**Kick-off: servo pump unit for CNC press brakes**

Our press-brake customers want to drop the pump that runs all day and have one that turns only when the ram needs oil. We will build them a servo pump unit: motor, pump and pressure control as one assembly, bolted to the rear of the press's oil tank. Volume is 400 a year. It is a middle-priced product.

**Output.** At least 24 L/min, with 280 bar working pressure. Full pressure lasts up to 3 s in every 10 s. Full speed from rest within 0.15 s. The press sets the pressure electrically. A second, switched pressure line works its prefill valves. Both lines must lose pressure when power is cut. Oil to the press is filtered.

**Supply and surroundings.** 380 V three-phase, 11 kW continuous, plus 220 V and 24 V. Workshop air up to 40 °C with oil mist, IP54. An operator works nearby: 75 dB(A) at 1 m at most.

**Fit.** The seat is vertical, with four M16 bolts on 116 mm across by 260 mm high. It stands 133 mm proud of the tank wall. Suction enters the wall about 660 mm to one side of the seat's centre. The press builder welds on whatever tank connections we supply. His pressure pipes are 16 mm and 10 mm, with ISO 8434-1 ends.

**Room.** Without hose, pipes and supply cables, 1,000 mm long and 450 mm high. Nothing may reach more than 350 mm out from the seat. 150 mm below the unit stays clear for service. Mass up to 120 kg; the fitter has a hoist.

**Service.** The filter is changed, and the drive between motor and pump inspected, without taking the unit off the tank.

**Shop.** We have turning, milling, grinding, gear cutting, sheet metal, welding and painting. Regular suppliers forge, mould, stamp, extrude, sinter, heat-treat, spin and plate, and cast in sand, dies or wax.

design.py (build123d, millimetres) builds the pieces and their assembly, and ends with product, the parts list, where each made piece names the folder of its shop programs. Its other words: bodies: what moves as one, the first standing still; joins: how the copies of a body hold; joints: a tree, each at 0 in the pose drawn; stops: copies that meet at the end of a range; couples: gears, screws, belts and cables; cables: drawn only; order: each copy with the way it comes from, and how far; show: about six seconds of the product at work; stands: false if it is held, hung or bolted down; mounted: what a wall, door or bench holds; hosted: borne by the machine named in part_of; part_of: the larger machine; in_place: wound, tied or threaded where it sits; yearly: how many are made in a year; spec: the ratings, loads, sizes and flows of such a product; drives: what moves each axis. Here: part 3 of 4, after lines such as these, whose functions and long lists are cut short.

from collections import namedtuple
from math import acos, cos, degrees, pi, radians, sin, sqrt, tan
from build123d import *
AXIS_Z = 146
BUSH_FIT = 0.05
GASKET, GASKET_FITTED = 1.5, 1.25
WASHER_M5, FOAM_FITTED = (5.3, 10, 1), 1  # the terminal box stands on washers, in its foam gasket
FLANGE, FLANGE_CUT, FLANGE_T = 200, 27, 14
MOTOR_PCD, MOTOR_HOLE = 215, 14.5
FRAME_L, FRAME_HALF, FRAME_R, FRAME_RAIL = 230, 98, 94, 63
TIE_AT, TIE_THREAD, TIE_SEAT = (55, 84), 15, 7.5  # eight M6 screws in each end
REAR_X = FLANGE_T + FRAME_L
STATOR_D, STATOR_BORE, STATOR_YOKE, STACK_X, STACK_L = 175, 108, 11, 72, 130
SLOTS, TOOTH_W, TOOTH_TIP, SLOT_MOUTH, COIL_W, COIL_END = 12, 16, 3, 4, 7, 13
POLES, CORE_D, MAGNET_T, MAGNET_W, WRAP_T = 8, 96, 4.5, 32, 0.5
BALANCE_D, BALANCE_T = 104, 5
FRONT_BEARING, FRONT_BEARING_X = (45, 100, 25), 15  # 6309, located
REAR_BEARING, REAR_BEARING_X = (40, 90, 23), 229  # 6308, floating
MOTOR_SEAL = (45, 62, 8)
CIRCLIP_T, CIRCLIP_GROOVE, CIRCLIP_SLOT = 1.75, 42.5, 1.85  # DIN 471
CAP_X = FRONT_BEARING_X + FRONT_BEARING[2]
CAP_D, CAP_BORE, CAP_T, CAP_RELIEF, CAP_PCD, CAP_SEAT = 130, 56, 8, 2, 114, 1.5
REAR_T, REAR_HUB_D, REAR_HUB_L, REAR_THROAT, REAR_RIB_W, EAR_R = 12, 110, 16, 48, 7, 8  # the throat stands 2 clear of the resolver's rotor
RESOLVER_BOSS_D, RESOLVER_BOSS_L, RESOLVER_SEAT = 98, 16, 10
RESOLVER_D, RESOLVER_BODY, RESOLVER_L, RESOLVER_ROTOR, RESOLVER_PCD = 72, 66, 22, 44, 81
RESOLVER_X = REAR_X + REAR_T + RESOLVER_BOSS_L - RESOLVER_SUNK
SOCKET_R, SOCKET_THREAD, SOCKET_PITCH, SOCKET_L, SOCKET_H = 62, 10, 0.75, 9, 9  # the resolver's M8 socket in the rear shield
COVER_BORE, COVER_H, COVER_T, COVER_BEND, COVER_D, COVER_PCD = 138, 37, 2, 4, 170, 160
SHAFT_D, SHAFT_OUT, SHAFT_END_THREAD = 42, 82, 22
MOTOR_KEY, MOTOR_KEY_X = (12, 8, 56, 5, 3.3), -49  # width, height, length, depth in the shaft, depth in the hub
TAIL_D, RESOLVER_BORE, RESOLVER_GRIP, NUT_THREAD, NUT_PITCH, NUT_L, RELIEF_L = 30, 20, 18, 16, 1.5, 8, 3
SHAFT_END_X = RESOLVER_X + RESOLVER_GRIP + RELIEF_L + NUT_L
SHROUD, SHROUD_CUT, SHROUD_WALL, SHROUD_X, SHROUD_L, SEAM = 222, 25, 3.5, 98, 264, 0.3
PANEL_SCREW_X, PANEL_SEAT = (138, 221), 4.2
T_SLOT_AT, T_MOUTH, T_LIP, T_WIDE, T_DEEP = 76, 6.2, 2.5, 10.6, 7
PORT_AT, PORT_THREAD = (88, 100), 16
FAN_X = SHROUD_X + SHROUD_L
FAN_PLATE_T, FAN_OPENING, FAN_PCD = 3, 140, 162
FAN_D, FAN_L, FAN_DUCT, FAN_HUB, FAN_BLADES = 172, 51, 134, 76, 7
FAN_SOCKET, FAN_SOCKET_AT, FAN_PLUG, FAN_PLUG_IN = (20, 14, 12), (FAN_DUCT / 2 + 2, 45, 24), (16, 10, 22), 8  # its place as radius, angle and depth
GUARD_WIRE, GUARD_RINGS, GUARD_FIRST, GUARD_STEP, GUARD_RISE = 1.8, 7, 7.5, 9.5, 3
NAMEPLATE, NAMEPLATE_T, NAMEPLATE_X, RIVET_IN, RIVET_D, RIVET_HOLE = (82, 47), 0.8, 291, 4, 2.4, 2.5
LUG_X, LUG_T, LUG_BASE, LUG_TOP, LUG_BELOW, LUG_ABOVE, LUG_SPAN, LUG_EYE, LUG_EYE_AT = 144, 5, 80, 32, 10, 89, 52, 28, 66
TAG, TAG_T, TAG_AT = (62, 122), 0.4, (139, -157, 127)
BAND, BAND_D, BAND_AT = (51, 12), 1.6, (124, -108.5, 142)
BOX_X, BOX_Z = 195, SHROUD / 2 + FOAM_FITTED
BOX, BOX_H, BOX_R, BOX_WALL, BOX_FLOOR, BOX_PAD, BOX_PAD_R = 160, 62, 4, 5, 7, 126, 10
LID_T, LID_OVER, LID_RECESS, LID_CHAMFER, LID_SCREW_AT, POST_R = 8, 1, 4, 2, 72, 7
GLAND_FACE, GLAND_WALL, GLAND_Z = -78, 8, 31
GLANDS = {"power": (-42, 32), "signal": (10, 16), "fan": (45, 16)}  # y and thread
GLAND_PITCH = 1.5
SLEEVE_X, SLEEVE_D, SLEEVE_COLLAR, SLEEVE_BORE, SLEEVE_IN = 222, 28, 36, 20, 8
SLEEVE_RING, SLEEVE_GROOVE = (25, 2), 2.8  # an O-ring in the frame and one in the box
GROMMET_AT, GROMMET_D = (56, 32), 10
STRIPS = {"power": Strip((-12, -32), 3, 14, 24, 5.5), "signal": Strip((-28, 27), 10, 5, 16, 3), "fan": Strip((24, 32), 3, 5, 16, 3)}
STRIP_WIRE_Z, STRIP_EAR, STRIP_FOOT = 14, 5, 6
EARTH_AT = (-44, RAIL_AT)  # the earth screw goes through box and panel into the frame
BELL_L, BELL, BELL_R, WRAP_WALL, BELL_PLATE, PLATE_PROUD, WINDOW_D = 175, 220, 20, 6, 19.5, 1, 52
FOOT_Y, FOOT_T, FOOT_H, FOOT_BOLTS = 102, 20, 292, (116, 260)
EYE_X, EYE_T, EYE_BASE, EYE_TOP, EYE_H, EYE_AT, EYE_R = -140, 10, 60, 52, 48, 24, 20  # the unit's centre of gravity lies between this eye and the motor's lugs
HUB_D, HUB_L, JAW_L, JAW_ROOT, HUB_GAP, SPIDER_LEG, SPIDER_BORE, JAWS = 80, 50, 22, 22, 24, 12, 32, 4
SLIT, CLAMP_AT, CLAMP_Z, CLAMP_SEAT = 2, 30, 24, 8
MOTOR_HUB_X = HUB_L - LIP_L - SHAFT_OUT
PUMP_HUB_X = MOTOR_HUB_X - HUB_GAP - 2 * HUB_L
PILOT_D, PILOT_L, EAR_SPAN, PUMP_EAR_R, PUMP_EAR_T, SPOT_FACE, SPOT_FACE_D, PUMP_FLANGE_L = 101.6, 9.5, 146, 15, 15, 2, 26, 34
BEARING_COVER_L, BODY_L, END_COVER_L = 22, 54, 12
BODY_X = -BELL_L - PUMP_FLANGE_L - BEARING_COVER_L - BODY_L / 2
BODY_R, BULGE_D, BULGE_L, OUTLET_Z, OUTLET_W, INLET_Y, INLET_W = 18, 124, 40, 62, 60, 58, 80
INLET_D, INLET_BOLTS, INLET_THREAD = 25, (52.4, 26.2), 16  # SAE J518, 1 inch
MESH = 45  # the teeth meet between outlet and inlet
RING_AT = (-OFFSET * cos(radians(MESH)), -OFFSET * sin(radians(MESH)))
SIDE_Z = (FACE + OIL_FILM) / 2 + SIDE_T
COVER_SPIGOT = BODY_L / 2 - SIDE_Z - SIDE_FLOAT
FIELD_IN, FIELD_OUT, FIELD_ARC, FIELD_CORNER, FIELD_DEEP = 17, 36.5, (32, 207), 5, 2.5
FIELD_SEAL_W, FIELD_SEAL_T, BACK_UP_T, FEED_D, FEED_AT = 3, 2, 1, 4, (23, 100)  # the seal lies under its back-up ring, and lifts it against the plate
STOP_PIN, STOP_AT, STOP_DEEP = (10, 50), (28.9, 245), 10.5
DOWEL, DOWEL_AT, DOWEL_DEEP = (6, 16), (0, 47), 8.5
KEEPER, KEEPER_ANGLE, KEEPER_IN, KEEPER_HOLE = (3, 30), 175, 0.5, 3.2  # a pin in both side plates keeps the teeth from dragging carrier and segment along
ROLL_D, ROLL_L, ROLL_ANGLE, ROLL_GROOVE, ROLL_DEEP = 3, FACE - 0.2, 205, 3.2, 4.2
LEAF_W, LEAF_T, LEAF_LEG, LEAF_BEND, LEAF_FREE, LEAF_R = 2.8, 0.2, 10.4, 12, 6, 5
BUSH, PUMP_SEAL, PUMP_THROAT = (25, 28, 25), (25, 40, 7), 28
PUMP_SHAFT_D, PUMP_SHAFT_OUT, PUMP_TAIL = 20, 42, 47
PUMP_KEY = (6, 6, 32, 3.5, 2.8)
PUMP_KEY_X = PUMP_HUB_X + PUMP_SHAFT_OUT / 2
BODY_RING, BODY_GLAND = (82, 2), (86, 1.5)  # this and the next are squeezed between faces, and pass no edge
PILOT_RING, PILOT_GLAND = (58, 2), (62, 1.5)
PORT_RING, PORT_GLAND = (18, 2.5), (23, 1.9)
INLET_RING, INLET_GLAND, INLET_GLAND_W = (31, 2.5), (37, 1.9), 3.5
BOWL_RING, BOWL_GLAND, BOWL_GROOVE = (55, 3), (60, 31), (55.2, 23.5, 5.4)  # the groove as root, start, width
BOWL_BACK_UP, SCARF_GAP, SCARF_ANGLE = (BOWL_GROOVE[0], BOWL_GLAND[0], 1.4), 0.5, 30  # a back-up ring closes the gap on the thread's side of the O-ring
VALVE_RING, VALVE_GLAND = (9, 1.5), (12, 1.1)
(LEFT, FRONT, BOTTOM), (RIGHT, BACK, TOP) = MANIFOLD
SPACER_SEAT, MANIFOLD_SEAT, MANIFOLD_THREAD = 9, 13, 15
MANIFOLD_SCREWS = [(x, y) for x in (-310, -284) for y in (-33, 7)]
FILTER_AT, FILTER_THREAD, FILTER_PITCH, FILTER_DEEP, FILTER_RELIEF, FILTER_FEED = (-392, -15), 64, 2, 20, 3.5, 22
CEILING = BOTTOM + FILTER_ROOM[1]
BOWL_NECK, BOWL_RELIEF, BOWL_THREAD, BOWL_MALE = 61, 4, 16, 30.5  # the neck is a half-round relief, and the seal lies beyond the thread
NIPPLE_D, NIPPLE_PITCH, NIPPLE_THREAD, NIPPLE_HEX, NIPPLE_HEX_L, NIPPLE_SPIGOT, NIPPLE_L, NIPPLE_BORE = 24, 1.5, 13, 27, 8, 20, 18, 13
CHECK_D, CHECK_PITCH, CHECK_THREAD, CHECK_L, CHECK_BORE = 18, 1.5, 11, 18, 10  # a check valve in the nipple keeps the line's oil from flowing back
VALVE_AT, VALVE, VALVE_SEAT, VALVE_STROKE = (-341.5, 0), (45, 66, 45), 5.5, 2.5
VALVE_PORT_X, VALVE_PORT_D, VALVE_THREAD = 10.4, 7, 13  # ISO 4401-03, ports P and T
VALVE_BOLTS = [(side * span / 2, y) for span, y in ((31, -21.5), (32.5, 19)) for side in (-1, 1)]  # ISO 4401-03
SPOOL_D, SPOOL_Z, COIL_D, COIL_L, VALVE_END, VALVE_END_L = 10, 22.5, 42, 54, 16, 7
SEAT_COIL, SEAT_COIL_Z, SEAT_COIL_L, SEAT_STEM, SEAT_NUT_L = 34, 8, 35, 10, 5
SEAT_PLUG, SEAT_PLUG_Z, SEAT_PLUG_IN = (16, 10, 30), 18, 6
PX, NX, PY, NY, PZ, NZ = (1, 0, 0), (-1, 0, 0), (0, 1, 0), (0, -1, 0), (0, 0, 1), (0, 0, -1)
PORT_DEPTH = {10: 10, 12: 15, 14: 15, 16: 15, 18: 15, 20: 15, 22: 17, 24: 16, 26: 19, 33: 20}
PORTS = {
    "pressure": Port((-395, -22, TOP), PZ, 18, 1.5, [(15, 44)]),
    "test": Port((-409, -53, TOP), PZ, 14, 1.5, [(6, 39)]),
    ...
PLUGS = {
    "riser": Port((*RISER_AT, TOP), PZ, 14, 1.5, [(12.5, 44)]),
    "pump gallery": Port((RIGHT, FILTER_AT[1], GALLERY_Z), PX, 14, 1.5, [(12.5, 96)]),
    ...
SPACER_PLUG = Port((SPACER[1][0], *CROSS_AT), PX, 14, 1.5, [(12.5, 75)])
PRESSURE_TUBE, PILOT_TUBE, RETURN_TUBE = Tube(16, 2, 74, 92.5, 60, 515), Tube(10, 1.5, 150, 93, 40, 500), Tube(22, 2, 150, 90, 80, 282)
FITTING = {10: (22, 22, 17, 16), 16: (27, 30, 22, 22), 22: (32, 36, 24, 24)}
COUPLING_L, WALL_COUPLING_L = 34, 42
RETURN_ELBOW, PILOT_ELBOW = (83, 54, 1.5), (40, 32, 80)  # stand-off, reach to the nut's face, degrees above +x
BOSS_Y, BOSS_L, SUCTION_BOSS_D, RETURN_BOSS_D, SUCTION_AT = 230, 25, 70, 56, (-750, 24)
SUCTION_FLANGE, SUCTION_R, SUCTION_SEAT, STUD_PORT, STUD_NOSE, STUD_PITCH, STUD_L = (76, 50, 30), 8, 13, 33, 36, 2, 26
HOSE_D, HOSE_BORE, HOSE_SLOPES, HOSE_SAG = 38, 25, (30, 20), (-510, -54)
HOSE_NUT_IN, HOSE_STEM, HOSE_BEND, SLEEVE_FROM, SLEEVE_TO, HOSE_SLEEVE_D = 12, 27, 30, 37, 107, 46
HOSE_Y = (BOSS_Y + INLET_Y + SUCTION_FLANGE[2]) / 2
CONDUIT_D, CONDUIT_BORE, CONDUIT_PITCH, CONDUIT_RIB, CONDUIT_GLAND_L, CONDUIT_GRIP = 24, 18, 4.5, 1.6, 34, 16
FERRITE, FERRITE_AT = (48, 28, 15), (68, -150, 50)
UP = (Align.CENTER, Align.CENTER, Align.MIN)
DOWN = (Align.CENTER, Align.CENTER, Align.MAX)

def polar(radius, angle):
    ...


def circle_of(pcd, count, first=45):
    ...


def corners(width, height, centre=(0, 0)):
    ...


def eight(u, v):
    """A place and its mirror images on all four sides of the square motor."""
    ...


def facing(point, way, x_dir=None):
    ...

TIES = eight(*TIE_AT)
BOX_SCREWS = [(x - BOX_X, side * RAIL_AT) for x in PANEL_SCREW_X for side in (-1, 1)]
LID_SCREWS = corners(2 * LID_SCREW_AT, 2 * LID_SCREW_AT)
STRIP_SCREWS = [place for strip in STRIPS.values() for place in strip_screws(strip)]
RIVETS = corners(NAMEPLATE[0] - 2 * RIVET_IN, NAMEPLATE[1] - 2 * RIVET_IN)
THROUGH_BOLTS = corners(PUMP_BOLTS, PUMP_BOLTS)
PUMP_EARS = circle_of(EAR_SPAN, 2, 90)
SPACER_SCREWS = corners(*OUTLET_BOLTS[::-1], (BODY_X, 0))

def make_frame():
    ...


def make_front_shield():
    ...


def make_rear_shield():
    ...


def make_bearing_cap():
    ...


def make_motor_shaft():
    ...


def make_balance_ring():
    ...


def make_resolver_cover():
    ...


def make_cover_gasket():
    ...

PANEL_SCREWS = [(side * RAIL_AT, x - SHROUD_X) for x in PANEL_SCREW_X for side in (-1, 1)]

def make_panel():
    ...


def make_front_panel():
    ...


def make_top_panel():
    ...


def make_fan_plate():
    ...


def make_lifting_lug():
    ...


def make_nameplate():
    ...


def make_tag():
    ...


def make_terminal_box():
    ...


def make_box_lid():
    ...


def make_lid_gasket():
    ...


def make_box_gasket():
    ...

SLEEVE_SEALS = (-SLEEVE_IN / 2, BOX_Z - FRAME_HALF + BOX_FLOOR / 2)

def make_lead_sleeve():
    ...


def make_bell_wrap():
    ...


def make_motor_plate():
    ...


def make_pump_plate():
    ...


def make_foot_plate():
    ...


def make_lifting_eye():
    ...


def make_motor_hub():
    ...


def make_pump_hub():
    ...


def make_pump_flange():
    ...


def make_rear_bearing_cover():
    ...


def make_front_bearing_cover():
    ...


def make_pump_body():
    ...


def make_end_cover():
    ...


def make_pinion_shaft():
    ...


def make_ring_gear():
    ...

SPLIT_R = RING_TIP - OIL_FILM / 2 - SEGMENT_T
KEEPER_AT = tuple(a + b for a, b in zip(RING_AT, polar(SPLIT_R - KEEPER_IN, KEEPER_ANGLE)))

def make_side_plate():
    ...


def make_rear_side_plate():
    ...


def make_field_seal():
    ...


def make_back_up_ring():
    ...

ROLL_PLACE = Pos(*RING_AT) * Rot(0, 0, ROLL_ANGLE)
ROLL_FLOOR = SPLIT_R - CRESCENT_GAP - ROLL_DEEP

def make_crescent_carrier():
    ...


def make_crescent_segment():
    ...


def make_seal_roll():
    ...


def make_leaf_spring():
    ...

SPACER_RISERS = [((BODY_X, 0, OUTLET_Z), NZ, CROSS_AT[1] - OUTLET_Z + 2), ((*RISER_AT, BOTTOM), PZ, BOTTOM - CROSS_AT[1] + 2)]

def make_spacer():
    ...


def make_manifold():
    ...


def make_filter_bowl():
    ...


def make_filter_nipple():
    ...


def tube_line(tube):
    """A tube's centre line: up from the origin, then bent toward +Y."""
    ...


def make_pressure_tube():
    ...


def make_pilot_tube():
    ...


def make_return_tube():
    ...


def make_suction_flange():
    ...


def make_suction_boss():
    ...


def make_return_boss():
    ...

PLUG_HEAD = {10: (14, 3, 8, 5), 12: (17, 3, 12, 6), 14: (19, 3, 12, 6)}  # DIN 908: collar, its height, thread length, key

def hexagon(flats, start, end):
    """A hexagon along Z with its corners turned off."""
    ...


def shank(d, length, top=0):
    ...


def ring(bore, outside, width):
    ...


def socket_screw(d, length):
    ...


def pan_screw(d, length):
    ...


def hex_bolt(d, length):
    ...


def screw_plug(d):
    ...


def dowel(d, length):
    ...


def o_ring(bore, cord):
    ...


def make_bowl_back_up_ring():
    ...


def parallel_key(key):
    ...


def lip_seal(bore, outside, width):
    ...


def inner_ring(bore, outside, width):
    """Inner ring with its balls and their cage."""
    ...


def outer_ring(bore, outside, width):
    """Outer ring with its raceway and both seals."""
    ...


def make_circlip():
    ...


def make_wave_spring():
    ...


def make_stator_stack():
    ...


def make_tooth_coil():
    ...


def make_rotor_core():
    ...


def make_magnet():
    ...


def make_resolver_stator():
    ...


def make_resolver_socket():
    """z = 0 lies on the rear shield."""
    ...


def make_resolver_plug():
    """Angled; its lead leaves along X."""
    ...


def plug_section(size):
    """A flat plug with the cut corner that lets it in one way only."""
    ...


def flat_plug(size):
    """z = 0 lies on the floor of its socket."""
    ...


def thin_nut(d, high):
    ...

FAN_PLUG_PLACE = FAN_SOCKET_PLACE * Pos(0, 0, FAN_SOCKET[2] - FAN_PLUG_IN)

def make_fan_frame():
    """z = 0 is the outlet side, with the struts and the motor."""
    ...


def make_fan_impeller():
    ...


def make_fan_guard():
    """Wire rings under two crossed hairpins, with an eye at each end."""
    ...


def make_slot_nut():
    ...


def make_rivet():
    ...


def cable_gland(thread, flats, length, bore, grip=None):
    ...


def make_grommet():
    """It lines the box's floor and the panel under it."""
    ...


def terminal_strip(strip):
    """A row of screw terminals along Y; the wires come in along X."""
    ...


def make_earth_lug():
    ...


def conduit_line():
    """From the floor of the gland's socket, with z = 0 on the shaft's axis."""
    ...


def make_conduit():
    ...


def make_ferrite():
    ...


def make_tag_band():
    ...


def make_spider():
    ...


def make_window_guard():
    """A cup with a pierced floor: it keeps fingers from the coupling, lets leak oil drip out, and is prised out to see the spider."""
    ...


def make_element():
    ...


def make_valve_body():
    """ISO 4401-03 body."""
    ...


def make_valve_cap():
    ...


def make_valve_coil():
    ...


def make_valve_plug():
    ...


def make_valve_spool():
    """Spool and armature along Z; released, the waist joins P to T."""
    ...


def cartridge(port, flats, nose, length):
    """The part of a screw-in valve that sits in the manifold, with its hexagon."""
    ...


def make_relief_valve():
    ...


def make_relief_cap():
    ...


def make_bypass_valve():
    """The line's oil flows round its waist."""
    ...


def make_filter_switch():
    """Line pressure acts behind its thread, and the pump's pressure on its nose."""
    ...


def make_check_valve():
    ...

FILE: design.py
def make_seat_valve():
    with BuildPart() as valve:
        add(cartridge(PORTS["seat valve"], 22, 12.95, 55))
        with Locations((0, 0, -27)):  # the land between return and pressure
            Cylinder(14.95 / 2, 6.5, align=DOWN)
        Cylinder(6.5, SEAT_COIL_Z + SEAT_COIL_L - 1, align=UP)
        Cylinder(SEAT_STEM / 2, SEAT_COIL_Z + SEAT_COIL_L + SEAT_NUT_L + 1, align=UP)
    return valve.part


SEAT_SOCKET = facing((0, SEAT_COIL / 2, SEAT_PLUG_Z), PY, PX)


def make_seat_valve_coil():
    with BuildPart() as coil:
        Box(SEAT_COIL, SEAT_COIL, SEAT_COIL_L, align=UP)
        fillet(coil.edges().filter_by(Axis.Z), 3)
        Hole(6.5)
        with Locations(SEAT_SOCKET):
            Box(SEAT_PLUG[0] + 4, SEAT_PLUG[1] + 4, SEAT_PLUG_IN, align=UP)
        extrude(SEAT_SOCKET * plug_section(SEAT_PLUG), SEAT_PLUG_IN, mode=Mode.SUBTRACT)
    return coil.part


def make_test_point():
    with BuildPart() as point:
        add(shank(PORTS["test"].d, 12))
        add(hexagon(19, 0, 8))
        Cylinder(7, 14, align=UP)
        with BuildSketch(Plane.XY.offset(12)):  # knurled cap
            Polygon(*[polar(8.5 - 0.6 * (k % 2), k * 10) for k in range(36)], align=None)
        extrude(amount=19)
        Cylinder(3, 34, align=UP)
        with BuildLine(Plane.XZ) as chain:  # the cap's bead chain
            FilletPolyline((0, 32.5), (13, 32.5), (13, 10), (0, 10), radius=4)
        with BuildSketch(Plane(origin=chain.line @ 0, z_dir=PX)):
            Circle(0.4)
        sweep(path=chain.wire())
        with Locations(*[facing(chain.wire() @ (k / 15), chain.wire() % (k / 15)) for k in range(2, 13)]):
            Sphere(1.2)
    return point.part


def tube_end(tube, start, end):
    """A fitting's branch along Z with its union nut, which ends at end."""
    _, flats, nut, _ = FITTING[tube.d]
    with BuildPart() as branch:
        with Locations((0, 0, start)):
            Cylinder(0.38 * flats, end - start - 1, align=UP)
        add(hexagon(flats, end - nut, end))
    return branch.part


def tube_way(tube, start, end):
    """The oil way and the tube's socket in that branch."""
    with BuildPart() as way:
        with Locations((0, 0, end)):
            Cylinder(tube.d / 2, FITTING[tube.d][3], align=DOWN)
            Cylinder(tube.d / 2 - tube.wall, end - start, align=DOWN)
    return way.part


def stud_coupling(port, tube, length):
    thread = PORT_DEPTH[port.d] - 3
    with BuildPart() as coupling:
        add(shank(port.d, thread))
        add(hexagon(FITTING[tube.d][0], 0, 9))
        add(tube_end(tube, 0, length))
        add(tube_way(tube, -thread, length), mode=Mode.SUBTRACT)
    return coupling.part


def swivel_elbow(port, tube, stand_off, reach):
    """Stud along Z, swivel nut, forged elbow, and the tube's branch along X."""
    thread, (stud, flats, nut, _) = PORT_DEPTH[port.d] - 3, FITTING[tube.d]
    with BuildPart() as elbow:
        add(shank(port.d, thread))
        add(hexagon(stud, 0, 8))
        Cylinder(0.36 * flats, stand_off, align=UP)
        add(hexagon(flats, stand_off / 4, stand_off / 4 + nut))
        with Locations((0, 0, stand_off)):
            Box(0.8 * flats, 0.9 * flats, 0.8 * flats)
        with Locations(facing((0, 0, stand_off), PX)):
            add(tube_end(tube, 0, reach))
            add(tube_way(tube, -tube.d / 3, reach), mode=Mode.SUBTRACT)
        with Locations((0, 0, stand_off + 1)):
            Cylinder(tube.d / 2 - tube.wall - 0.5, stand_off + thread + 1, align=DOWN, mode=Mode.SUBTRACT)
    return elbow.part


def bulkhead_union(tube):
    """Where a tube meets the press's own pipework; z = 0 is the tube's end."""
    stud, flats, nut, socket = FITTING[tube.d]
    with BuildPart() as union:
        with Locations(facing((0, 0, 0), NZ)):
            add(tube_end(tube, -2 * nut, socket))
        add(hexagon(stud, 5, 14))
        with Locations(facing((0, 0, 0), NZ)):
            add(tube_way(tube, -2 * nut, socket), mode=Mode.SUBTRACT)
    return union.part


def make_hose_stud():
    with BuildPart() as stud:
        add(shank(STUD_PORT, PORT_DEPTH[STUD_PORT] - 3))
        add(hexagon(41, 0, 11))
        Cylinder(STUD_NOSE / 2, STUD_L, align=UP)
        Hole(HOSE_BORE / 2 - 1)
    return stud.part


def make_hose_end():
    """Swivel nut on Z, a bent stem, and the crimped sleeve along X."""
    high = HOSE_STEM + HOSE_BEND
    with BuildPart() as end:
        with BuildLine() as way:
            FilletPolyline((0, 0, HOSE_NUT_IN), (0, 0, high), (SLEEVE_FROM, 0, high), radius=HOSE_BEND)
        with BuildSketch(Plane.XY.offset(HOSE_NUT_IN)):
            Circle(15)
        sweep(path=way.wire())
        add(hexagon(44, 0, HOSE_STEM - 3))
        Cylinder(STUD_NOSE / 2, HOSE_NUT_IN, align=UP, mode=Mode.SUBTRACT)
        with Locations(facing((SLEEVE_TO, 0, high), PX)):
            add(shank(HOSE_SLEEVE_D, SLEEVE_TO - SLEEVE_FROM + 5))
            Cylinder(HOSE_D / 2, SLEEVE_TO - SLEEVE_FROM, align=DOWN, mode=Mode.SUBTRACT)
        with BuildSketch(Plane.XY.offset(HOSE_NUT_IN)):
            Circle(HOSE_BORE / 2 - 1)
        sweep(path=way.wire(), mode=Mode.SUBTRACT)
    return end.part


WALL_WAY = Vector(cos(radians(HOSE_SLOPES[0])), 0, -sin(radians(HOSE_SLOPES[0])))
PUMP_WAY = Vector(-cos(radians(HOSE_SLOPES[1])), 0, -sin(radians(HOSE_SLOPES[1])))


def make_hose():
    wall, pump = Vector(SUCTION_AT[0], 0, SUCTION_AT[1]), Vector(BODY_X, 0, 0)
    with BuildPart() as hose:
        with BuildLine() as way:
            Line(wall + WALL_WAY * SLEEVE_FROM, wall + WALL_WAY * SLEEVE_TO)
            Spline(wall + WALL_WAY * SLEEVE_TO, (HOSE_SAG[0], 0, HOSE_SAG[1]), pump + PUMP_WAY * SLEEVE_TO, tangents=(WALL_WAY, -PUMP_WAY))
            Line(pump + PUMP_WAY * SLEEVE_TO, pump + PUMP_WAY * SLEEVE_FROM)
        with BuildSketch(Plane(origin=wall + WALL_WAY * SLEEVE_FROM, z_dir=WALL_WAY)):
            Circle(HOSE_D / 2)
            Circle(HOSE_BORE / 2, mode=Mode.SUBTRACT)
        sweep(path=way.wire())
    return hose.part


# ---------------------------------------------------------------- places

UNIT = Pos(0, 0, AXIS_Z)


def spot(x, y, z):
    return [x, y, z + AXIS_Z]


def on_axis(x, turn=0):
    """A piece's Z along the shaft, its X toward the wall and its Y up."""
    return Pos(x, 0, AXIS_Z) * Location(Plane.YZ) * Rot(0, 0, turn)


def at_port(port, x_dir=None):
    return UNIT * facing(port.at, port.way, x_dir)


def elbow_tube(port, elbow, tube):
    """Where a tube starts in its elbow; it bends toward the wall."""
    stand_off, reach, angle = elbow
    way = Vector(cos(radians(angle)), 0, sin(radians(angle)))
    return UNIT * facing(Vector(port.at) + Vector(port.way) * stand_off + way * (reach - FITTING[tube.d][3]), way, Vector(PY).cross(way))


def tube_tip(place, tube):
    line = tube_line(tube)
    return place * facing(line @ 1, line % 1, PX)


TURNED = Rot(0, 180, 0)
IN_BOX = Pos(BOX_X, 0, AXIS_Z + BOX_Z)
LID = IN_BOX * Pos(0, 0, BOX_H + GASKET_FITTED)
SQUEEZE = Pos(0, 0, (GASKET_FITTED - GASKET) / 2)
COVER_FOOT = REAR_X + REAR_T + GASKET_FITTED
SOCKET_PLACE = on_axis(REAR_X + REAR_T) * Pos(0, SOCKET_R)
FAN_PLUGGED = on_axis(FAN_X - FAN_L) * FAN_PLUG_PLACE
LUGS = [UNIT * facing((LUG_X, side * SHROUD / 2, T_SLOT_AT), (0, side, 0), (-side, 0, 0)) for side in (-1, 1)]
NAMEPLATE_PLACE = UNIT * facing((NAMEPLATE_X, -SHROUD / 2, 0), NY, PX)
FOOT = UNIT * facing((-BELL_L / 2, FOOT_Y, 0), PY, PX)
GEARS = on_axis(BODY_X)
FIELD_Z = BODY_L / 2 - COVER_SPIGOT
PUMP_END_X = BODY_X - BODY_L / 2 - BEARING_COVER_L
SUCTION_PORT = UNIT * facing((BODY_X, INLET_Y, 0), PY, PZ)
TANK_PORT = UNIT * facing((SUCTION_AT[0], BOSS_Y, SUCTION_AT[1]), NY, WALL_WAY)
PUMP_PORT = UNIT * facing((BODY_X, INLET_Y + SUCTION_FLANGE[2], 0), PY, PUMP_WAY)
VALVE_PLACE = UNIT * Pos(*VALVE_AT, TOP)
SEAT_COIL_PLACE = at_port(PORTS["seat valve"], PX) * Pos(0, 0, SEAT_COIL_Z)
PRESSURE_START = at_port(PORTS["pressure"], PX) * Pos(0, 0, COUPLING_L - FITTING[PRESSURE_TUBE.d][3])
PILOT_START = elbow_tube(PORTS["pilot"], PILOT_ELBOW, PILOT_TUBE)
RETURN_START = elbow_tube(PORTS["return"], RETURN_ELBOW, RETURN_TUBE)
RETURN_PORT = tube_tip(RETURN_START, RETURN_TUBE) * Pos(0, 0, WALL_COUPLING_L - FITTING[RETURN_TUBE.d][3]) * TURNED
FERRITE_PLACE = UNIT * facing(FERRITE_AT, (-0.35, -0.45, -0.8), (0.79, 0, -0.345625))
TAG_PLACE = UNIT * facing(TAG_AT, (0.87, 0.48, -0.13), (-0.48, 0.87, 0))
BAND_WAY = (Vector(TAG_AT) - Vector(BAND_AT)).normalized()
BAND_PLACE = UNIT * facing(BAND_AT, BAND_WAY.cross(Vector(PZ).cross(BAND_WAY)), BAND_WAY)
LEAF_PLACE = GEARS * ROLL_PLACE * Pos(ROLL_FLOOR + 1.3, 0, -0.55) * Rot(0, -90, 0) * Rot(0, LEAF_BEND / 2, 0)

if __name__ == "__main__":
    front_screw, rear_screw, small_screw, m12_screw = socket_screw(6, 20), socket_screw(6, 25), pan_screw(4, 12), socket_screw(12, 30)
    cap_screw, panel_screw, box_screw, lug_screw = socket_screw(6, 45), socket_screw(4, 20), socket_screw(4, 35), socket_screw(6, 14)
    lid_screw, plate_screw, clamp_screw, pump_bolt, foot_bolt = socket_screw(4, 16), socket_screw(5, 16), socket_screw(8, 25), hex_bolt(10, 130), hex_bolt(16, 45)
    spacer_screw, manifold_screw, valve_screw, inlet_screw = socket_screw(8, 45), socket_screw(8, 100), socket_screw(5, 50), socket_screw(10, 30)
    coil, magnet, balance_ring, clamp_washer, foot_washer = make_tooth_coil(), make_magnet(), make_balance_ring(), ring(4.3, 12, 1), ring(17, 30, 3)
    plain_panel, lug, slot_nut, rivet, small_gland = make_panel(), make_lifting_lug(), make_slot_nut(), make_rivet(), cable_gland(16, 20, 24, 8)
    bush, pump_dowel, ear_bolt, field_seal, back_up = ring(BUSH[0], BUSH[1] + BUSH_FIT, BUSH[2]), dowel(*DOWEL), hex_bolt(12, 30), make_field_seal(), make_back_up_ring()
    body_ring, pilot_ring, port_ring, valve_ring = o_ring(*BODY_RING), o_ring(*PILOT_RING), o_ring(*PORT_RING), o_ring(*VALVE_RING)
    plugs, hose_stud, hose_end = {d: screw_plug(d) for d in PLUG_HEAD}, make_hose_stud(), make_hose_end()
    sleeve_ring, box_washer = o_ring(*SLEEVE_RING), ring(*WASHER_M5)
    assembly = Compound(children=[
        on_axis(FLANGE_T) * make_frame(),  # Frame-1
        on_axis(STACK_X) * make_stator_stack(),  # Stator stack-1
        *[on_axis(STACK_X + STACK_L / 2, k * 360 / SLOTS) * coil for k in range(SLOTS)],  # Tooth coil
        on_axis(0) * make_front_shield(),  # Front shield-1
        on_axis(REAR_X) * make_rear_shield(),  # Rear shield-1
        SOCKET_PLACE * make_resolver_socket(),  # Resolver socket-1
        SOCKET_PLACE * make_resolver_plug(),  # Resolver plug-1
        *[on_axis(FLANGE_T - TIE_SEAT) * Pos(*at) * TURNED * front_screw for at in TIES],  # Front shield screw
        *[on_axis(REAR_X + REAR_T) * Pos(*at) * rear_screw for at in TIES],  # Rear shield screw
        on_axis(0) * make_motor_shaft(),  # Motor shaft-1
        on_axis(STACK_X) * make_rotor_core(),  # Rotor core-1
        *[on_axis(STACK_X, k * 360 / POLES) * magnet for k in range(POLES)],  # Magnet
        on_axis(STACK_X) * ring(CORE_D + 2 * MAGNET_T, CORE_D + 2 * (MAGNET_T + WRAP_T), STACK_L),  # Rotor wrap-1
        on_axis(STACK_X) * TURNED * balance_ring,  # Balance ring-1
        on_axis(STACK_X + STACK_L + BALANCE_T) * TURNED * balance_ring,  # Balance ring-2
        on_axis(FRONT_BEARING_X) * inner_ring(*FRONT_BEARING),  # Front bearing inner ring-1
        on_axis(FRONT_BEARING_X) * outer_ring(*FRONT_BEARING),  # Front bearing outer ring-1

        on_axis(REAR_BEARING_X) * inner_ring(*REAR_BEARING),  # Rear bearing inner ring-1
        on_axis(REAR_BEARING_X) * outer_ring(*REAR_BEARING),  # Rear bearing outer ring-1
        on_axis(FRONT_BEARING_X - CIRCLIP_T) * make_circlip(),  # Circlip-1
        on_axis(CAP_X) * make_bearing_cap(),  # Bearing cap-1
        *[on_axis(CAP_SEAT) * Pos(*at) * TURNED * cap_screw for at in circle_of(CAP_PCD, 4)],  # Bearing cap screw
        on_axis(MOTOR_SEAL[2]) * TURNED * lip_seal(*MOTOR_SEAL),  # Motor lip seal-1
        on_axis(REAR_BEARING_X + REAR_BEARING[2]) * make_wave_spring(),  # Wave spring-1
        on_axis(RESOLVER_X) * ring(RESOLVER_BORE, RESOLVER_ROTOR, RESOLVER_GRIP),  # Resolver rotor-1
        on_axis(RESOLVER_X) * make_resolver_stator(),  # Resolver stator-1
        on_axis(RESOLVER_X + RESOLVER_GRIP) * thin_nut(NUT_THREAD, NUT_L),  # Resolver nut-1
        *[on_axis(RESOLVER_X + RESOLVER_SEAT) * Pos(*at) * clamp_washer for at in circle_of(RESOLVER_PCD, 3, 30)],  # Resolver clamp
        *[on_axis(RESOLVER_X + RESOLVER_SEAT + 1) * Pos(*at) * small_screw for at in circle_of(RESOLVER_PCD, 3, 30)],  # Pan screw
        on_axis(REAR_X + REAR_T) * SQUEEZE * make_cover_gasket(),  # Cover gasket-1
        on_axis(COVER_FOOT + COVER_H) * TURNED * make_resolver_cover(),  # Resolver cover-1
        *[on_axis(COVER_FOOT + COVER_T) * Pos(*at) * small_screw for at in circle_of(COVER_PCD, 4)],  # Pan screw
        on_axis(MOTOR_KEY_X) * facing((0, SHAFT_D / 2 - MOTOR_KEY[3], 0), PY, PZ) * parallel_key(MOTOR_KEY),  # Motor key-1
        on_axis(SHROUD_X, 90) * make_front_panel(),  # Front panel-1
        on_axis(SHROUD_X) * make_top_panel(),  # Top panel-1
        *[on_axis(SHROUD_X, turn) * plain_panel for turn in (180, 270)],  # Panel
        *[on_axis(SHROUD_X, turn) * facing((u, SHROUD / 2 - PANEL_SEAT, z), PY) * panel_screw for turn in (90, 180, 270) for u, z in PANEL_SCREWS],  # Panel screw
        on_axis(FAN_X) * make_fan_plate(),  # Fan plate-1
        *[on_axis(FAN_X + FAN_PLATE_T) * Pos(*at) * plate_screw for at in eight(*PORT_AT)],  # Fan plate screw
        on_axis(FAN_X - FAN_L) * make_fan_frame(),  # Fan frame-1
        on_axis(FAN_X - FAN_L) * make_fan_impeller(),  # Fan impeller-1
        FAN_PLUGGED * flat_plug(FAN_PLUG),  # Fan plug-1
        on_axis(FAN_X + FAN_PLATE_T) * make_fan_guard(),  # Fan guard-1
        *[on_axis(FAN_X + FAN_PLATE_T + GUARD_WIRE + 0.2) * Pos(*at) * small_screw for at in circle_of(FAN_PCD, 4, 0)],  # Pan screw
        *[place * lug for place in LUGS],  # Lifting lug
        *[place * Pos(side * LUG_SPAN / 2, 0, -T_LIP) * slot_nut for place in LUGS for side in (-1, 1)],  # Slot nut
        *[place * Pos(side * LUG_SPAN / 2, 0, LUG_T) * lug_screw for place in LUGS for side in (-1, 1)],  # Lug screw
        NAMEPLATE_PLACE * make_nameplate(),  # Nameplate-1
        *[NAMEPLATE_PLACE * Pos(*at, NAMEPLATE_T) * rivet for at in RIVETS],  # Rivet
        TAG_PLACE * make_tag(),  # Inspection tag-1
        BAND_PLACE * make_tag_band(),  # Tag band-1
        UNIT * Pos(SLEEVE_X, 0, FRAME_HALF) * make_lead_sleeve(),  # Lead sleeve-1
        *[UNIT * Pos(SLEEVE_X, 0, FRAME_HALF + z) * sleeve_ring for z in SLEEVE_SEALS],  # Sleeve O-ring
        IN_BOX * Pos(0, 0, -(FOAM_FITTED + GASKET) / 2) * make_box_gasket(),  # Box gasket-1
        *[IN_BOX * Pos(*at, -FOAM_FITTED) * box_washer for at in (*BOX_SCREWS, EARTH_AT)],  # Box washer
        IN_BOX * make_terminal_box(),  # Terminal box-1
        *[IN_BOX * Pos(*at, BOX_FLOOR) * box_screw for at in BOX_SCREWS],  # Box screw
        IN_BOX * Pos(*STRIPS["power"].at, BOX_FLOOR) * terminal_strip(STRIPS["power"]),  # Power terminals-1
        IN_BOX * Pos(*STRIPS["signal"].at, BOX_FLOOR) * terminal_strip(STRIPS["signal"]),  # Signal terminals-1
        IN_BOX * Pos(*STRIPS["fan"].at, BOX_FLOOR) * terminal_strip(STRIPS["fan"]),  # Fan terminals-1
        *[IN_BOX * Pos(*at, BOX_FLOOR + STRIP_FOOT) * small_screw for at in STRIP_SCREWS],  # Pan screw
        IN_BOX * Pos(*EARTH_AT, BOX_FLOOR) * make_earth_lug(),  # Earth lug-1
        IN_BOX * Pos(*EARTH_AT, BOX_FLOOR + 1) * ring(*WASHER_M5[:2], 0.5),  # Earth washer-1
        IN_BOX * Pos(*EARTH_AT, BOX_FLOOR + 1.5) * socket_screw(5, 35),  # Earth screw-1
        IN_BOX * Pos(*GROMMET_AT, BOX_FLOOR) * make_grommet(),  # Grommet-1
        IN_BOX * facing((GLAND_FACE, GLANDS["power"][0], GLAND_Z), NX) * cable_gland(32, 42, CONDUIT_GLAND_L, CONDUIT_BORE, CONDUIT_GRIP),  # Conduit gland-1
        *[IN_BOX * facing((GLAND_FACE, GLANDS[name][0], GLAND_Z), NX) * small_gland for name in ("signal", "fan")],  # Cable gland
        UNIT * make_conduit(),  # Conduit-1
        FERRITE_PLACE * make_ferrite(),  # Ferrite ring-1
        IN_BOX * Pos(0, 0, BOX_H) * SQUEEZE * make_lid_gasket(),  # Lid gasket-1
        LID * make_box_lid(),  # Box lid-1
        *[LID * Pos(*at, LID_T) * lid_screw for at in LID_SCREWS],  # Lid screw
        on_axis(-BELL_L / 2) * make_bell_wrap(),  # Bell wrap-1
        UNIT * Pos(-BELL_L / 2, 0, -BELL / 2) * make_window_guard(),  # Window guard-1
        on_axis(0) * make_motor_plate(),  # Motor plate-1
        on_axis(-BELL_L) * Rot(180, 0, 0) * make_pump_plate(),  # Pump plate-1
        FOOT * make_foot_plate(),  # Foot plate-1
        UNIT * facing((EYE_X, 0, BELL / 2), NY, PX) * make_lifting_eye(),  # Lifting eye-1
        *[FOOT * Pos(*at) * TURNED * foot_washer for at in corners(*FOOT_BOLTS)],  # Foot washer
        *[FOOT * Pos(*at, -3) * TURNED * foot_bolt for at in corners(*FOOT_BOLTS)],  # Foot bolt
        *[on_axis(FLANGE_T) * Pos(*at) * m12_screw for at in circle_of(MOTOR_PCD, 4)],  # Flange screw
        *[on_axis(SPOT_FACE - BELL_L - PUMP_EAR_T) * Pos(*at) * TURNED * ear_bolt for at in PUMP_EARS],  # Pump flange bolt
        on_axis(MOTOR_HUB_X) * TURNED * make_motor_hub(),  # Motor hub-1
        on_axis(PUMP_HUB_X, MESH) * make_pump_hub(),  # Pump hub-1
        *[place * facing((CLAMP_SEAT, -CLAMP_AT, CLAMP_Z), PX) * clamp_screw for place in (on_axis(MOTOR_HUB_X) * TURNED, on_axis(PUMP_HUB_X, MESH))],  # Clamp screw
        on_axis(PUMP_HUB_X + HUB_L + HUB_GAP / 2) * make_spider(),  # Spider-1
        on_axis(-BELL_L) * make_pump_flange(),  # Pump flange-1
        on_axis(PILOT_L - 1 - BELL_L) * TURNED * lip_seal(*PUMP_SEAL),  # Pump lip seal-1
        on_axis(BODY_X + BODY_L / 2) * TURNED * make_front_bearing_cover(),  # Front bearing cover-1
        GEARS * make_pump_body(),  # Pump body-1
        on_axis(BODY_X - BODY_L / 2) * make_rear_bearing_cover(),  # Rear bearing cover-1
        on_axis(PUMP_END_X) * make_end_cover(),  # End cover-1
        *[on_axis(PUMP_END_X - END_COVER_L) * Pos(*at) * TURNED * pump_bolt for at in THROUGH_BOLTS],  # Pump bolt
        *[GEARS * Pos(0, 0, z) * bush for z in (FIELD_Z + 1, -FIELD_Z - 1 - BUSH[2])],  # Bush
        *[GEARS * Pos(*DOWEL_AT, (side * BODY_L - DOWEL[1]) / 2) * pump_dowel for side in (1, -1)],  # Dowel
        *[GEARS * Pos(*RING_AT, side * (BODY_L - BODY_GLAND[1]) / 2) * body_ring for side in (1, -1)],  # Body O-ring
        *[GEARS * Pos(0, 0, side * (BODY_L / 2 + BEARING_COVER_L + PILOT_GLAND[1] / 2)) * pilot_ring for side in (1, -1)],  # Pilot O-ring
        on_axis(BODY_X, MESH) * make_pinion_shaft(),  # Pinion shaft-1
        on_axis(PUMP_KEY_X, MESH) * facing((0, PUMP_SHAFT_D / 2 - PUMP_KEY[3], 0), PY, PZ) * parallel_key(PUMP_KEY),  # Pump key-1
        GEARS * Pos(*RING_AT) * Rot(0, 0, MESH) * make_ring_gear(),  # Ring gear-1
        GEARS * Pos(0, 0, SIDE_Z) * TURNED * make_side_plate(),  # Side plate-1
        GEARS * Pos(0, 0, -SIDE_Z) * make_rear_side_plate(),  # Rear side plate-1
        GEARS * Pos(*KEEPER_AT, SIDE_Z - KEEPER[1]) * dowel(*KEEPER),  # Keeper pin-1
        *[GEARS * Pos(0, 0, (side * (SIDE_Z + BACK_UP_T + FIELD_Z + FIELD_DEEP) - FIELD_SEAL_T) / 2) * field_seal for side in (1, -1)],  # Field seal
        *[GEARS * Pos(0, 0, z) * back_up for z in (SIDE_Z, -SIDE_Z - BACK_UP_T)],  # Back-up ring
        GEARS * Pos(*polar(*STOP_AT), -STOP_PIN[1] / 2) * dowel(*STOP_PIN),  # Stop pin-1
        GEARS * make_crescent_carrier(),  # Crescent carrier-1
        GEARS * make_crescent_segment(),  # Crescent segment-1
        GEARS * ROLL_PLACE * Pos(SPLIT_R - ROLL_D / 2, 0) * make_seal_roll(),  # Seal roll-1
        LEAF_PLACE * make_leaf_spring(),  # Leaf spring-1
        UNIT * make_spacer(),  # Spacer-1
        *[UNIT * facing(at, way) * Pos(0, 0, -PORT_GLAND[1] / 2) * port_ring for at, way, _ in SPACER_RISERS],  # Port O-ring
        *[UNIT * Pos(*at, BOTTOM - SPACER_SEAT) * spacer_screw for at in SPACER_SCREWS],  # Spacer screw
        UNIT * make_manifold(),  # Manifold-1
        *[UNIT * Pos(*at, TOP - MANIFOLD_SEAT) * manifold_screw for at in MANIFOLD_SCREWS],  # Manifold screw
        *[at_port(port) * plugs[10] for port in PLUGS.values() if port.d == 10],  # Plug M10
        *[at_port(port) * plugs[12] for port in PLUGS.values() if port.d == 12],  # Plug M12
        *[at_port(port) * plugs[14] for port in (*PLUGS.values(), SPACER_PLUG) if port.d == 14],  # Plug M14
        at_port(PORTS["filter inlet"], PX) * make_filter_switch(),  # Filter switch-1
        at_port(PORTS["bypass"], PX) * make_bypass_valve(),  # Bypass valve-1
        UNIT * Pos(*FILTER_AT, CEILING) * make_filter_nipple(),  # Filter nipple-1
        UNIT * Pos(*FILTER_AT, CEILING + NIPPLE_THREAD) * make_check_valve(),  # Check valve-1
        UNIT * Pos(*FILTER_AT, CEILING - NIPPLE_HEX_L) * make_element(),  # Filter element-1
        UNIT * Pos(*FILTER_AT, BOTTOM) * Rot(0, 0, 15) * make_filter_bowl(),  # Filter bowl-1
        UNIT * Pos(*FILTER_AT, BOTTOM + BOWL_GROOVE[1]) * make_bowl_back_up_ring(),  # Bowl back-up ring-1
        UNIT * Pos(*FILTER_AT, BOTTOM + BOWL_GROOVE[1] + (BOWL_BACK_UP[2] + BOWL_GROOVE[2]) / 2) * o_ring(*BOWL_RING),  # Bowl O-ring-1
        VALVE_PLACE * make_valve_body(),  # Valve body-1
        VALVE_PLACE * facing((0, -VALVE[1] / 2, SPOOL_Z), NY) * make_valve_cap(),  # Valve cap-1
        VALVE_PLACE * facing((0, VALVE[1] / 2, SPOOL_Z), PY) * make_valve_coil(),  # Valve coil-1
        VALVE_PLACE * facing((0, VALVE[1] / 2 + COIL_L, SPOOL_Z), PY) * make_valve_plug(),  # Valve connector-1
        VALVE_PLACE * facing((0, 0, SPOOL_Z), PY) * make_valve_spool(),  # Valve spool-1
        *[VALVE_PLACE * Pos(side * VALVE_PORT_X, 0, VALVE_GLAND[1] / 2) * valve_ring for side in (-1, 1)],  # Valve O-ring
        *[VALVE_PLACE * Pos(*at, VALVE[2] - VALVE_SEAT) * valve_screw for at in VALVE_BOLTS],  # Valve screw
        at_port(PORTS["relief"], PZ) * make_relief_valve(),  # Relief valve-1
        at_port(PORTS["relief"]) * Pos(0, 0, 8) * make_relief_cap(),  # Relief valve cap-1
        at_port(PORTS["seat valve"], PX) * make_seat_valve(),  # Seat valve-1
        SEAT_COIL_PLACE * make_seat_valve_coil(),  # Seat valve coil-1
        SEAT_COIL_PLACE * SEAT_SOCKET * flat_plug(SEAT_PLUG),  # Seat valve plug-1
        at_port(PORTS["seat valve"], PX) * Pos(0, 0, SEAT_COIL_Z + SEAT_COIL_L) * thin_nut(SEAT_STEM, SEAT_NUT_L),  # Coil nut-1
        at_port(PORTS["test"], PX) * make_test_point(),  # Test point-1
        at_port(PORTS["pressure"], PX) * stud_coupling(PORTS["pressure"], PRESSURE_TUBE, COUPLING_L),  # Pressure coupling-1
        PRESSURE_START * make_pressure_tube(),  # Pressure tube-1
        tube_tip(PRESSURE_START, PRESSURE_TUBE) * bulkhead_union(PRESSURE_TUBE),  # Pressure union-1
        at_port(PORTS["pilot"], PX) * Rot(0, 0, PILOT_ELBOW[2]) * swivel_elbow(PORTS["pilot"], PILOT_TUBE, *PILOT_ELBOW[:2]),  # Pilot elbow-1
        PILOT_START * make_pilot_tube(),  # Pilot tube-1
        tube_tip(PILOT_START, PILOT_TUBE) * bulkhead_union(PILOT_TUBE),  # Pilot union-1
        at_port(PORTS["return"], PX) * Rot(0, 0, RETURN_ELBOW[2]) * swivel_elbow(PORTS["return"], RETURN_TUBE, *RETURN_ELBOW[:2]),  # Return elbow-1
        RETURN_START * make_return_tube(),  # Return tube-1
        RETURN_PORT * stud_coupling(PORTS["return"], RETURN_TUBE, WALL_COUPLING_L),  # Return coupling-1
        RETURN_PORT * make_return_boss(),  # Return boss-1
        SUCTION_PORT * make_suction_flange(),  # Suction flange-1
        SUCTION_PORT * Pos(0, 0, INLET_GLAND[1] / 2) * o_ring(*INLET_RING),  # Inlet O-ring-1
        *[SUCTION_PORT * Pos(*at, SUCTION_FLANGE[2] - SUCTION_SEAT) * inlet_screw for at in corners(*INLET_BOLTS)],  # Inlet screw
        *[port * hose_stud for port in (PUMP_PORT, TANK_PORT)],  # Hose stud
        *[port * Pos(0, 0, STUD_L - HOSE_NUT_IN) * hose_end for port in (PUMP_PORT, TANK_PORT)],  # Hose end
        UNIT * Pos(0, HOSE_Y, 0) * make_hose(),  # Suction hose-1
        TANK_PORT * make_suction_boss(),  # Suction boss-1
    ])


def made(name, material, finish, **more):
    return {name: {"folder": name.lower().replace(" ", "_").replace("-", "_"), "material": material, "finish": finish, **more}}


def unit(name, finish, grams, material="steel", threads=(), **more):
    return {"bought": name, "finish": finish, "material": material, "grams": grams, **({"threads": list(threads)} if threads else {}), **more}


def thread(male, d, pitch, start, end, at=(0, 0)):
    return {"male": male, "d": d, "pitch": pitch, "from": [*at, start], "to": [*at, end]}


def stud(port):
    return [thread(True, port.d, port.pitch, 0, 3 - PORT_DEPTH[port.d])]


def black(name):
    return {"bought": name, "finish": "blackened steel"}


def copies(name, last, first=1):
    return [f"{name}-{k}" for k in range(first, last + 1)]


def put(names, way, travel):
    return {"put": [names] if isinstance(names, str) else names, "from": list(way), "travel": travel}


def heading(place):
    return list(Plane(place).z_dir)


def cable(d, finish, *points, start=None, end=None):
    """A cable through places on the unit; it passes each one from the one before toward the next."""
    points = [Vector(point) for point in points]
    ways = [((b - a).normalized() + (c - b).normalized()).normalized() for a, b, c in zip(points, points[1:], points[2:])]
    ways = [Vector(start or points[1] - points[0]), *ways, Vector(end or points[-1] - points[-2])]
    return {"d": d, "finish": finish, "through": [["frame", spot(*point), list(way.normalized())] for point, way in zip(points, ways)]}


def lead(d, finish, *points):
    """A lead that runs straight from corner to corner, and rounds each at over three of its diameters."""
    points = [Vector(point) for point in points]
    ways = [(b - a).normalized() for a, b in zip(points, points[1:])]
    radius, run = 3.1 * d, [(points[0], ways[0])]
    for corner, before, after in zip(points[1:], ways, ways[1:]):
        half = acos(before.dot(after)) / 2
        middle = corner + (after - before).normalized() * radius * (1 / cos(half) - 1)
        run += [(corner - before * radius * tan(half), before), (middle, (before + after).normalized()), (corner + after * radius * tan(half), after)]
    return {"d": d, "finish": finish, "through": [["frame", spot(*point), list(way)] for point, way in (*run, (points[-1], ways[-1]))]}


def on_unit(place, x, y, z):
    """A point of a placed piece, with its height from the shaft."""
    return tuple((UNIT.inverse() * place * Pos(x, y, z)).position)


def boxed(x, y, z):
    return BOX_X + x, y, BOX_Z + z


def pole(name, k, side, out=0):
    """The mouth of a terminal, or a place that far in front of it."""
    strip = STRIPS[name]
    return boxed(strip.at[0] + side * (strip.width / 2 + out), strip.at[1] + (k - (strip.poles - 1) / 2) * strip.pitch, BOX_FLOOR + STRIP_WIRE_Z)


def through_gland(name):
    return [boxed(GLAND_FACE + x, GLANDS[name][0], GLAND_Z) for x in (-30, -12, 10)]


def through_sleeve(x, y, low, over=0):
    """A lead's corners under the sleeve and over it."""
    return [(SLEEVE_X + x, y, z) for z in (low, BOX_Z + BOX_FLOOR + STRIP_WIRE_Z + over)]


def ferrite_turns(radius=21):
    """Three turns through the ring, spread round it."""
    return [(Pos(0, 0, -AXIS_Z) * FERRITE_PLACE * Rot(0, 0, 140 + a / 3) * Pos(6.5 + radius - radius * cos(radians(a)), 0, -radius * sin(radians(a)))).position
            for a in range(0, 1080, 45)]


STATOR = "wound servo stator 175 x 108 x 130, 12 slots, 380 V, 11 kW, 62 N m, 22 A, class F, with 130 C PTC and KTY84 probe"
ROTOR = "servo magnet rotor 106 x 55 x 130, 8 poles NdFeB, aramid wrap"
RESOLVER = "resolver 72 x 20, one pole pair, 7 V 10 kHz"
FAN = "external-rotor fan motor with ring frame and blades, 172 x 51, 220 V 30 W, 2600 rpm, thermally protected"
PRESSURE_VALVE = "proportional pressure valve ISO 4401-03, 315 bar, 40 L/min, solenoid 24 V 0.8 A, open when off"
RELIEF_VALVE = "relief valve cartridge M22x1.5, 350 bar, set to 300 bar, with sealing cap"
SEAT_VALVE = "solenoid seat valve cartridge M18x1.5, 3/2, 350 bar, coil 24 V 20 W, outlet vented when off"
HOSE = "suction hose assembly DN25 NBR, 2 x M36x2 swivel elbow, 445 mm of hose"
DARK, BLACK, ZINC = "#4b4b50 paint", "#26262a paint", "zinc steel"
COIL_TOP = STACK_X + STACK_L + COIL_END
POWER_LINE = conduit_line()

product = {
    "name": "Servo pump unit of a CNC press brake",
    "yearly": 400,
    "part_of": "CNC press brake",
    "stands": False,
    "mounted": ["Foot plate-1"],
    "pieces": {
        **made("Frame", "aluminium 6063-T6", DARK),
        **made("Front shield", "cast iron", DARK),
        **made("Rear shield", "aluminium A356", "aluminium"),
        **made("Bearing cap", "steel C45", ZINC),
        **made("Motor shaft", "steel C45", "bright steel", threads=[thread(True, NUT_THREAD, NUT_PITCH, SHAFT_END_X - NUT_L, SHAFT_END_X)]),
        **made("Balance ring", "aluminium 6061-T6", "aluminium"),
        **made("Resolver cover", "aluminium 3003-H14", "aluminium"),
        **made("Cover gasket", "rubber NBR", "black rubber"),
        **made("Panel", "aluminium 6063-T6", DARK),
        **made("Front panel", "aluminium 6063-T6", DARK),
        **made("Top panel", "aluminium 6063-T6", DARK),
        **made("Fan plate", "mild steel S235", "#0a62a8 paint"),
        **made("Lifting lug", "mild steel S235", DARK),
        **made("Nameplate", "aluminium 5052-H32", "aluminium"),
        **made("Inspection tag", "card", "white card"),
        **made("Lead sleeve", "phenolic laminate", "black plastic"),
        **made("Terminal box", "aluminium A356", BLACK),
        **made("Box gasket", "foam", "black rubber"),
        **made("Lid gasket", "rubber NBR", "black rubber"),
        **made("Box lid", "aluminium 6061-T6", BLACK),
        **made("Bell wrap", "mild steel S235", DARK),
        **made("Motor plate", "mild steel S235", DARK),
        **made("Pump plate", "mild steel S235", DARK),
        **made("Foot plate", "mild steel S235", DARK),
        **made("Lifting eye", "mild steel S235", DARK),
        **made("Motor hub", "aluminium 7075-T6", "aluminium"),
        **made("Pump hub", "aluminium 7075-T6", "aluminium"),
        **made("Pump flange", "cast iron", DARK),
        **made("Front bearing cover", "aluminium 7075-T6", "aluminium"),
        **made("Rear bearing cover", "aluminium 7075-T6", "aluminium"),
        **made("Pump body", "ductile iron", DARK),
        **made("End cover", "mild steel S235", DARK),
        **made("Pinion shaft", "case-hardening steel 16MnCr5", "bright steel"),
        **made("Ring gear", "case-hardening steel 16MnCr5", "bright steel"),
        **made("Side plate", "phosphor bronze", "bronze"),
        **made("Rear side plate", "phosphor bronze", "bronze"),
        **made("Field seal", "rubber NBR", "black rubber"),
        **made("Back-up ring", "acetal (POM)", "white plastic"),
        **made("Crescent carrier", "brass C360", "brass"),
        **made("Crescent segment", "brass C360", "brass"),
        **made("Seal roll", "PTFE", "white plastic"),
        **made("Leaf spring", "spring steel", "bright steel", flexible=True),
        **made("Spacer", "steel C45", ZINC),
        **made("Manifold", "steel C45", ZINC, threads=[thread(False, FILTER_THREAD, FILTER_PITCH, BOTTOM, BOTTOM + FILTER_DEEP - FILTER_RELIEF, FILTER_AT),
                                                       thread(False, NIPPLE_D, NIPPLE_PITCH, CEILING, CEILING + PORT_DEPTH[NIPPLE_D], FILTER_AT)]),
        **made("Filter bowl", "steel C45", "#7d1620 paint", threads=[thread(True, FILTER_THREAD, FILTER_PITCH, BOWL_RELIEF, BOWL_THREAD)]),
        **made("Filter nipple", "free-cutting steel 11SMnPb30", "steel", threads=[thread(True, NIPPLE_D, NIPPLE_PITCH, RELIEF_L, NIPPLE_THREAD)]),
        **made("Pressure tube", "mild steel S235", ZINC),
        **made("Pilot tube", "mild steel S235", ZINC),
        **made("Return tube", "mild steel S235", ZINC),
        **made("Suction flange", "mild steel S235", ZINC),
        **made("Suction boss", "mild steel S235", "#414650 paint"),
        **made("Return boss", "mild steel S235", "#414650 paint"),
        "Stator stack": unit(STATOR, "steel", 10400, "laminated silicon steel"),
        "Tooth coil": unit(STATOR, "copper", 320, "copper, varnished"),
        "Rotor core": unit(ROTOR, "steel", 4400, "laminated silicon steel"),
        "Magnet": unit(ROTOR, "nickel", 143, "neodymium magnet"),
        "Rotor wrap": unit(ROTOR, "#c9a23c plastic", 30, "aramid in epoxy"),
        "Front bearing inner ring": unit("ball bearing 6309-2RS C3, 45 x 100 x 25", "bright steel", 400),
        "Front bearing outer ring": unit("ball bearing 6309-2RS C3, 45 x 100 x 25", "bright steel", 430),
        "Rear bearing inner ring": unit("ball bearing 6308-2RS C3, 40 x 90 x 23", "bright steel", 300),
        "Rear bearing outer ring": unit("ball bearing 6308-2RS C3, 40 x 90 x 23", "bright steel", 330),
        "Circlip": unit("shaft circlip DIN 471 45 x 1.75, groove 42.5 x 1.85", "blackened spring steel", 7, "spring steel", flexible=True),
        "Wave spring": unit("wave spring washer for bearing 6308, 89.4 x 78 x 0.8, free height 6, 300 N", "bright steel", 9, "spring steel"),
        "Motor lip seal": unit("rotary shaft seal 45 x 62 x 8, type A, nbr", "black rubber", 25, "rubber"),
        "Pump lip seal": unit("rotary shaft seal 25 x 40 x 7, type A, nbr", "black rubber", 12, "rubber"),
        "Resolver stator": unit(RESOLVER, "steel", 280, "laminated steel and copper"),
        "Resolver rotor": unit(RESOLVER, "copper", 150, "laminated steel and copper"),
        "Resolver socket": unit("panel socket M8, 6 poles, keyed, M10x0.75, with 0.3 m of screened lead, 30 V 2 A", "nickel", 14, "brass, nickel plated", [thread(True, SOCKET_THREAD, SOCKET_PITCH, 0, -SOCKET_L)]),
        "Resolver plug": unit("angled push-on plug M8, 6 poles, keyed, 30 V 2 A", "black plastic", 4, "pa6 and brass"),
        "Resolver nut": {"bought": "ISO4035 M16x1.5"},

        "Resolver clamp": unit("large or penny washer ISO7093 M4, 12 x 1, zinc steel", ZINC, 0.8),
        "Motor key": unit("parallel key DIN6885 A 12 x 8 x 56, steel C45", "bright steel", 40, "steel C45"),
        "Pump key": unit("parallel key DIN6885 A 6 x 6 x 32, steel C45", "bright steel", 8.7, "steel C45"),
        "Fan frame": unit(FAN, "#55585c paint", 620, "die-cast aluminium", [thread(False, 4, 0.7, FAN_L, FAN_L - 8, at) for at in circle_of(FAN_PCD, 4, 0)]),
        "Fan impeller": unit(FAN, "black plastic", 330, "steel hub with pa6 blades"),
        "Fan plug": unit("push-on fan plug, 3 poles, keyed, with 0.6 m of lead, 250 V 2 A", "black plastic", 6, "pa6 and brass"),
        "Fan guard": unit("wire finger guard for a 172 fan, 162 hole circle", "chrome", 50),
        "Slot nut": unit("T-slot nut for profile, slot 6, M6, steel", ZINC, 5, threads=[thread(False, 6, 1, 0, 1 - T_DEEP)]),
        "Rivet": unit("blind rivet 2.4 x 8, dome, aluminium, grip 4 to 6", "aluminium", 0.2, "aluminium", set=True),
        "Power terminals": unit("screw terminal block with fixing ears, 3 poles, 10 mm2, 750 V, 57 A", "#c8b48c plastic", 55, "pa6 and brass"),
        "Signal terminals": unit("screw terminal block with fixing ears, 10 poles, 1 mm2, 250 V, 10 A", "#3f8f4f plastic", 25, "pa6 and brass"),
        "Fan terminals": unit("screw terminal block with fixing ears, 3 poles, 1.5 mm2, 250 V, 16 A", "white plastic", 10, "pa6 and brass"),
        "Earth lug": unit("uninsulated ring terminal M5, 6 mm2", "tin-plated copper", 2, "copper"),
        "Grommet": unit("push-in rubber sleeve grommet 10 x 4, 12 long", "black rubber", 1, "rubber"),
        "Conduit gland": unit("conduit gland M32 x 1.5 with cable clamp, nylon, IP66", "black plastic", 42, "pa6", [thread(True, 32, GLAND_PITCH, 0, -GLAND_WALL - 1)]),
        "Cable gland": unit("cable gland M16 x 1.5, cable 4.5 to 8 mm, nylon, IP68", "black plastic", 8, "pa6", [thread(True, 16, GLAND_PITCH, 0, -GLAND_WALL - 1)]),
        "Conduit": unit("corrugated conduit 24 x 18, PA6", "black plastic", 50, "pa6"),
        "Ferrite ring": unit("ferrite ring core 48 x 28 x 15, coated", "#55575e paint", 85, "ferrite"),
        "Tag band": unit("rubber band, 1.6 round, 115 long", "#e0902a rubber", 0.3, "rubber"),
        "Spider": unit("spider for a size 38 backlash-free jaw coupling, polyurethane 98 Shore A, 325 N m", "#c8281e rubber", 65, "TPU"),
        "Window guard": unit("snap-in ventilating plug for a 52 hole, wall 6, LDPE", "black plastic", 4, "LDPE"),
        "Bush": unit("wrapped composite bush 25 x 28 x 25", "bronze", 23, "mild steel strip with sintered bronze and PTFE lining"),
        "Dowel": {"bought": "ISO2338 6x16"},
        "Stop pin": unit("hardened dowel pin 10 m6 x 50, steel, ISO 8734", "bright steel", 31),
        "Keeper pin": unit("hardened dowel pin 3 m6 x 30, steel, ISO 8734", "bright steel", 1.7),
        # 90 Shore A where they hold oil under pressure
        **{f"{name} O-ring": {"bought": f"ORING {size[0]}x{size[1]}", "material": "rubber NBR"}
           for name, size in (("Body", BODY_RING), ("Pilot", PILOT_RING), ("Port", PORT_RING), ("Inlet", INLET_RING), ("Bowl", BOWL_RING), ("Valve", VALVE_RING), ("Sleeve", SLEEVE_RING))},
        "Bowl back-up ring": unit("scarf-cut back-up ring {} x {} x {}, PTFE, 400 bar".format(*BOWL_BACK_UP), "white plastic", 1.3, "PTFE", flexible=True),
        **{f"Plug M{d}": unit(f"screw plug M{d}x{pitch:g} with captive NBR seal, 400 bar, hexagon socket", ZINC, grams, threads=[thread(True, d, pitch, 0, -PLUG_HEAD[d][2])])
           for d, pitch, grams in ((10, 1, 7), (12, 1.5, 13), (14, 1.5, 18))},
        "Filter switch": unit("differential-pressure switch M20x1.5, opens its contact at 5 bar +/- 10 %, bears 350 bar from either side, 24 V, with 5 m of lead", ZINC, 160, threads=stud(PORTS["filter inlet"])),
        "Bypass valve": unit("check valve cartridge M18x1.5, opens at 6 bar, 350 bar, 40 L/min", ZINC, 60, threads=stud(PORTS["bypass"])),
        "Check valve": unit("screw-in check valve M18x1.5, opens at 0.2 bar, 500 bar, 50 L/min", "bright steel", 20, threads=[thread(True, CHECK_D, CHECK_PITCH, 0, -CHECK_THREAD)]),
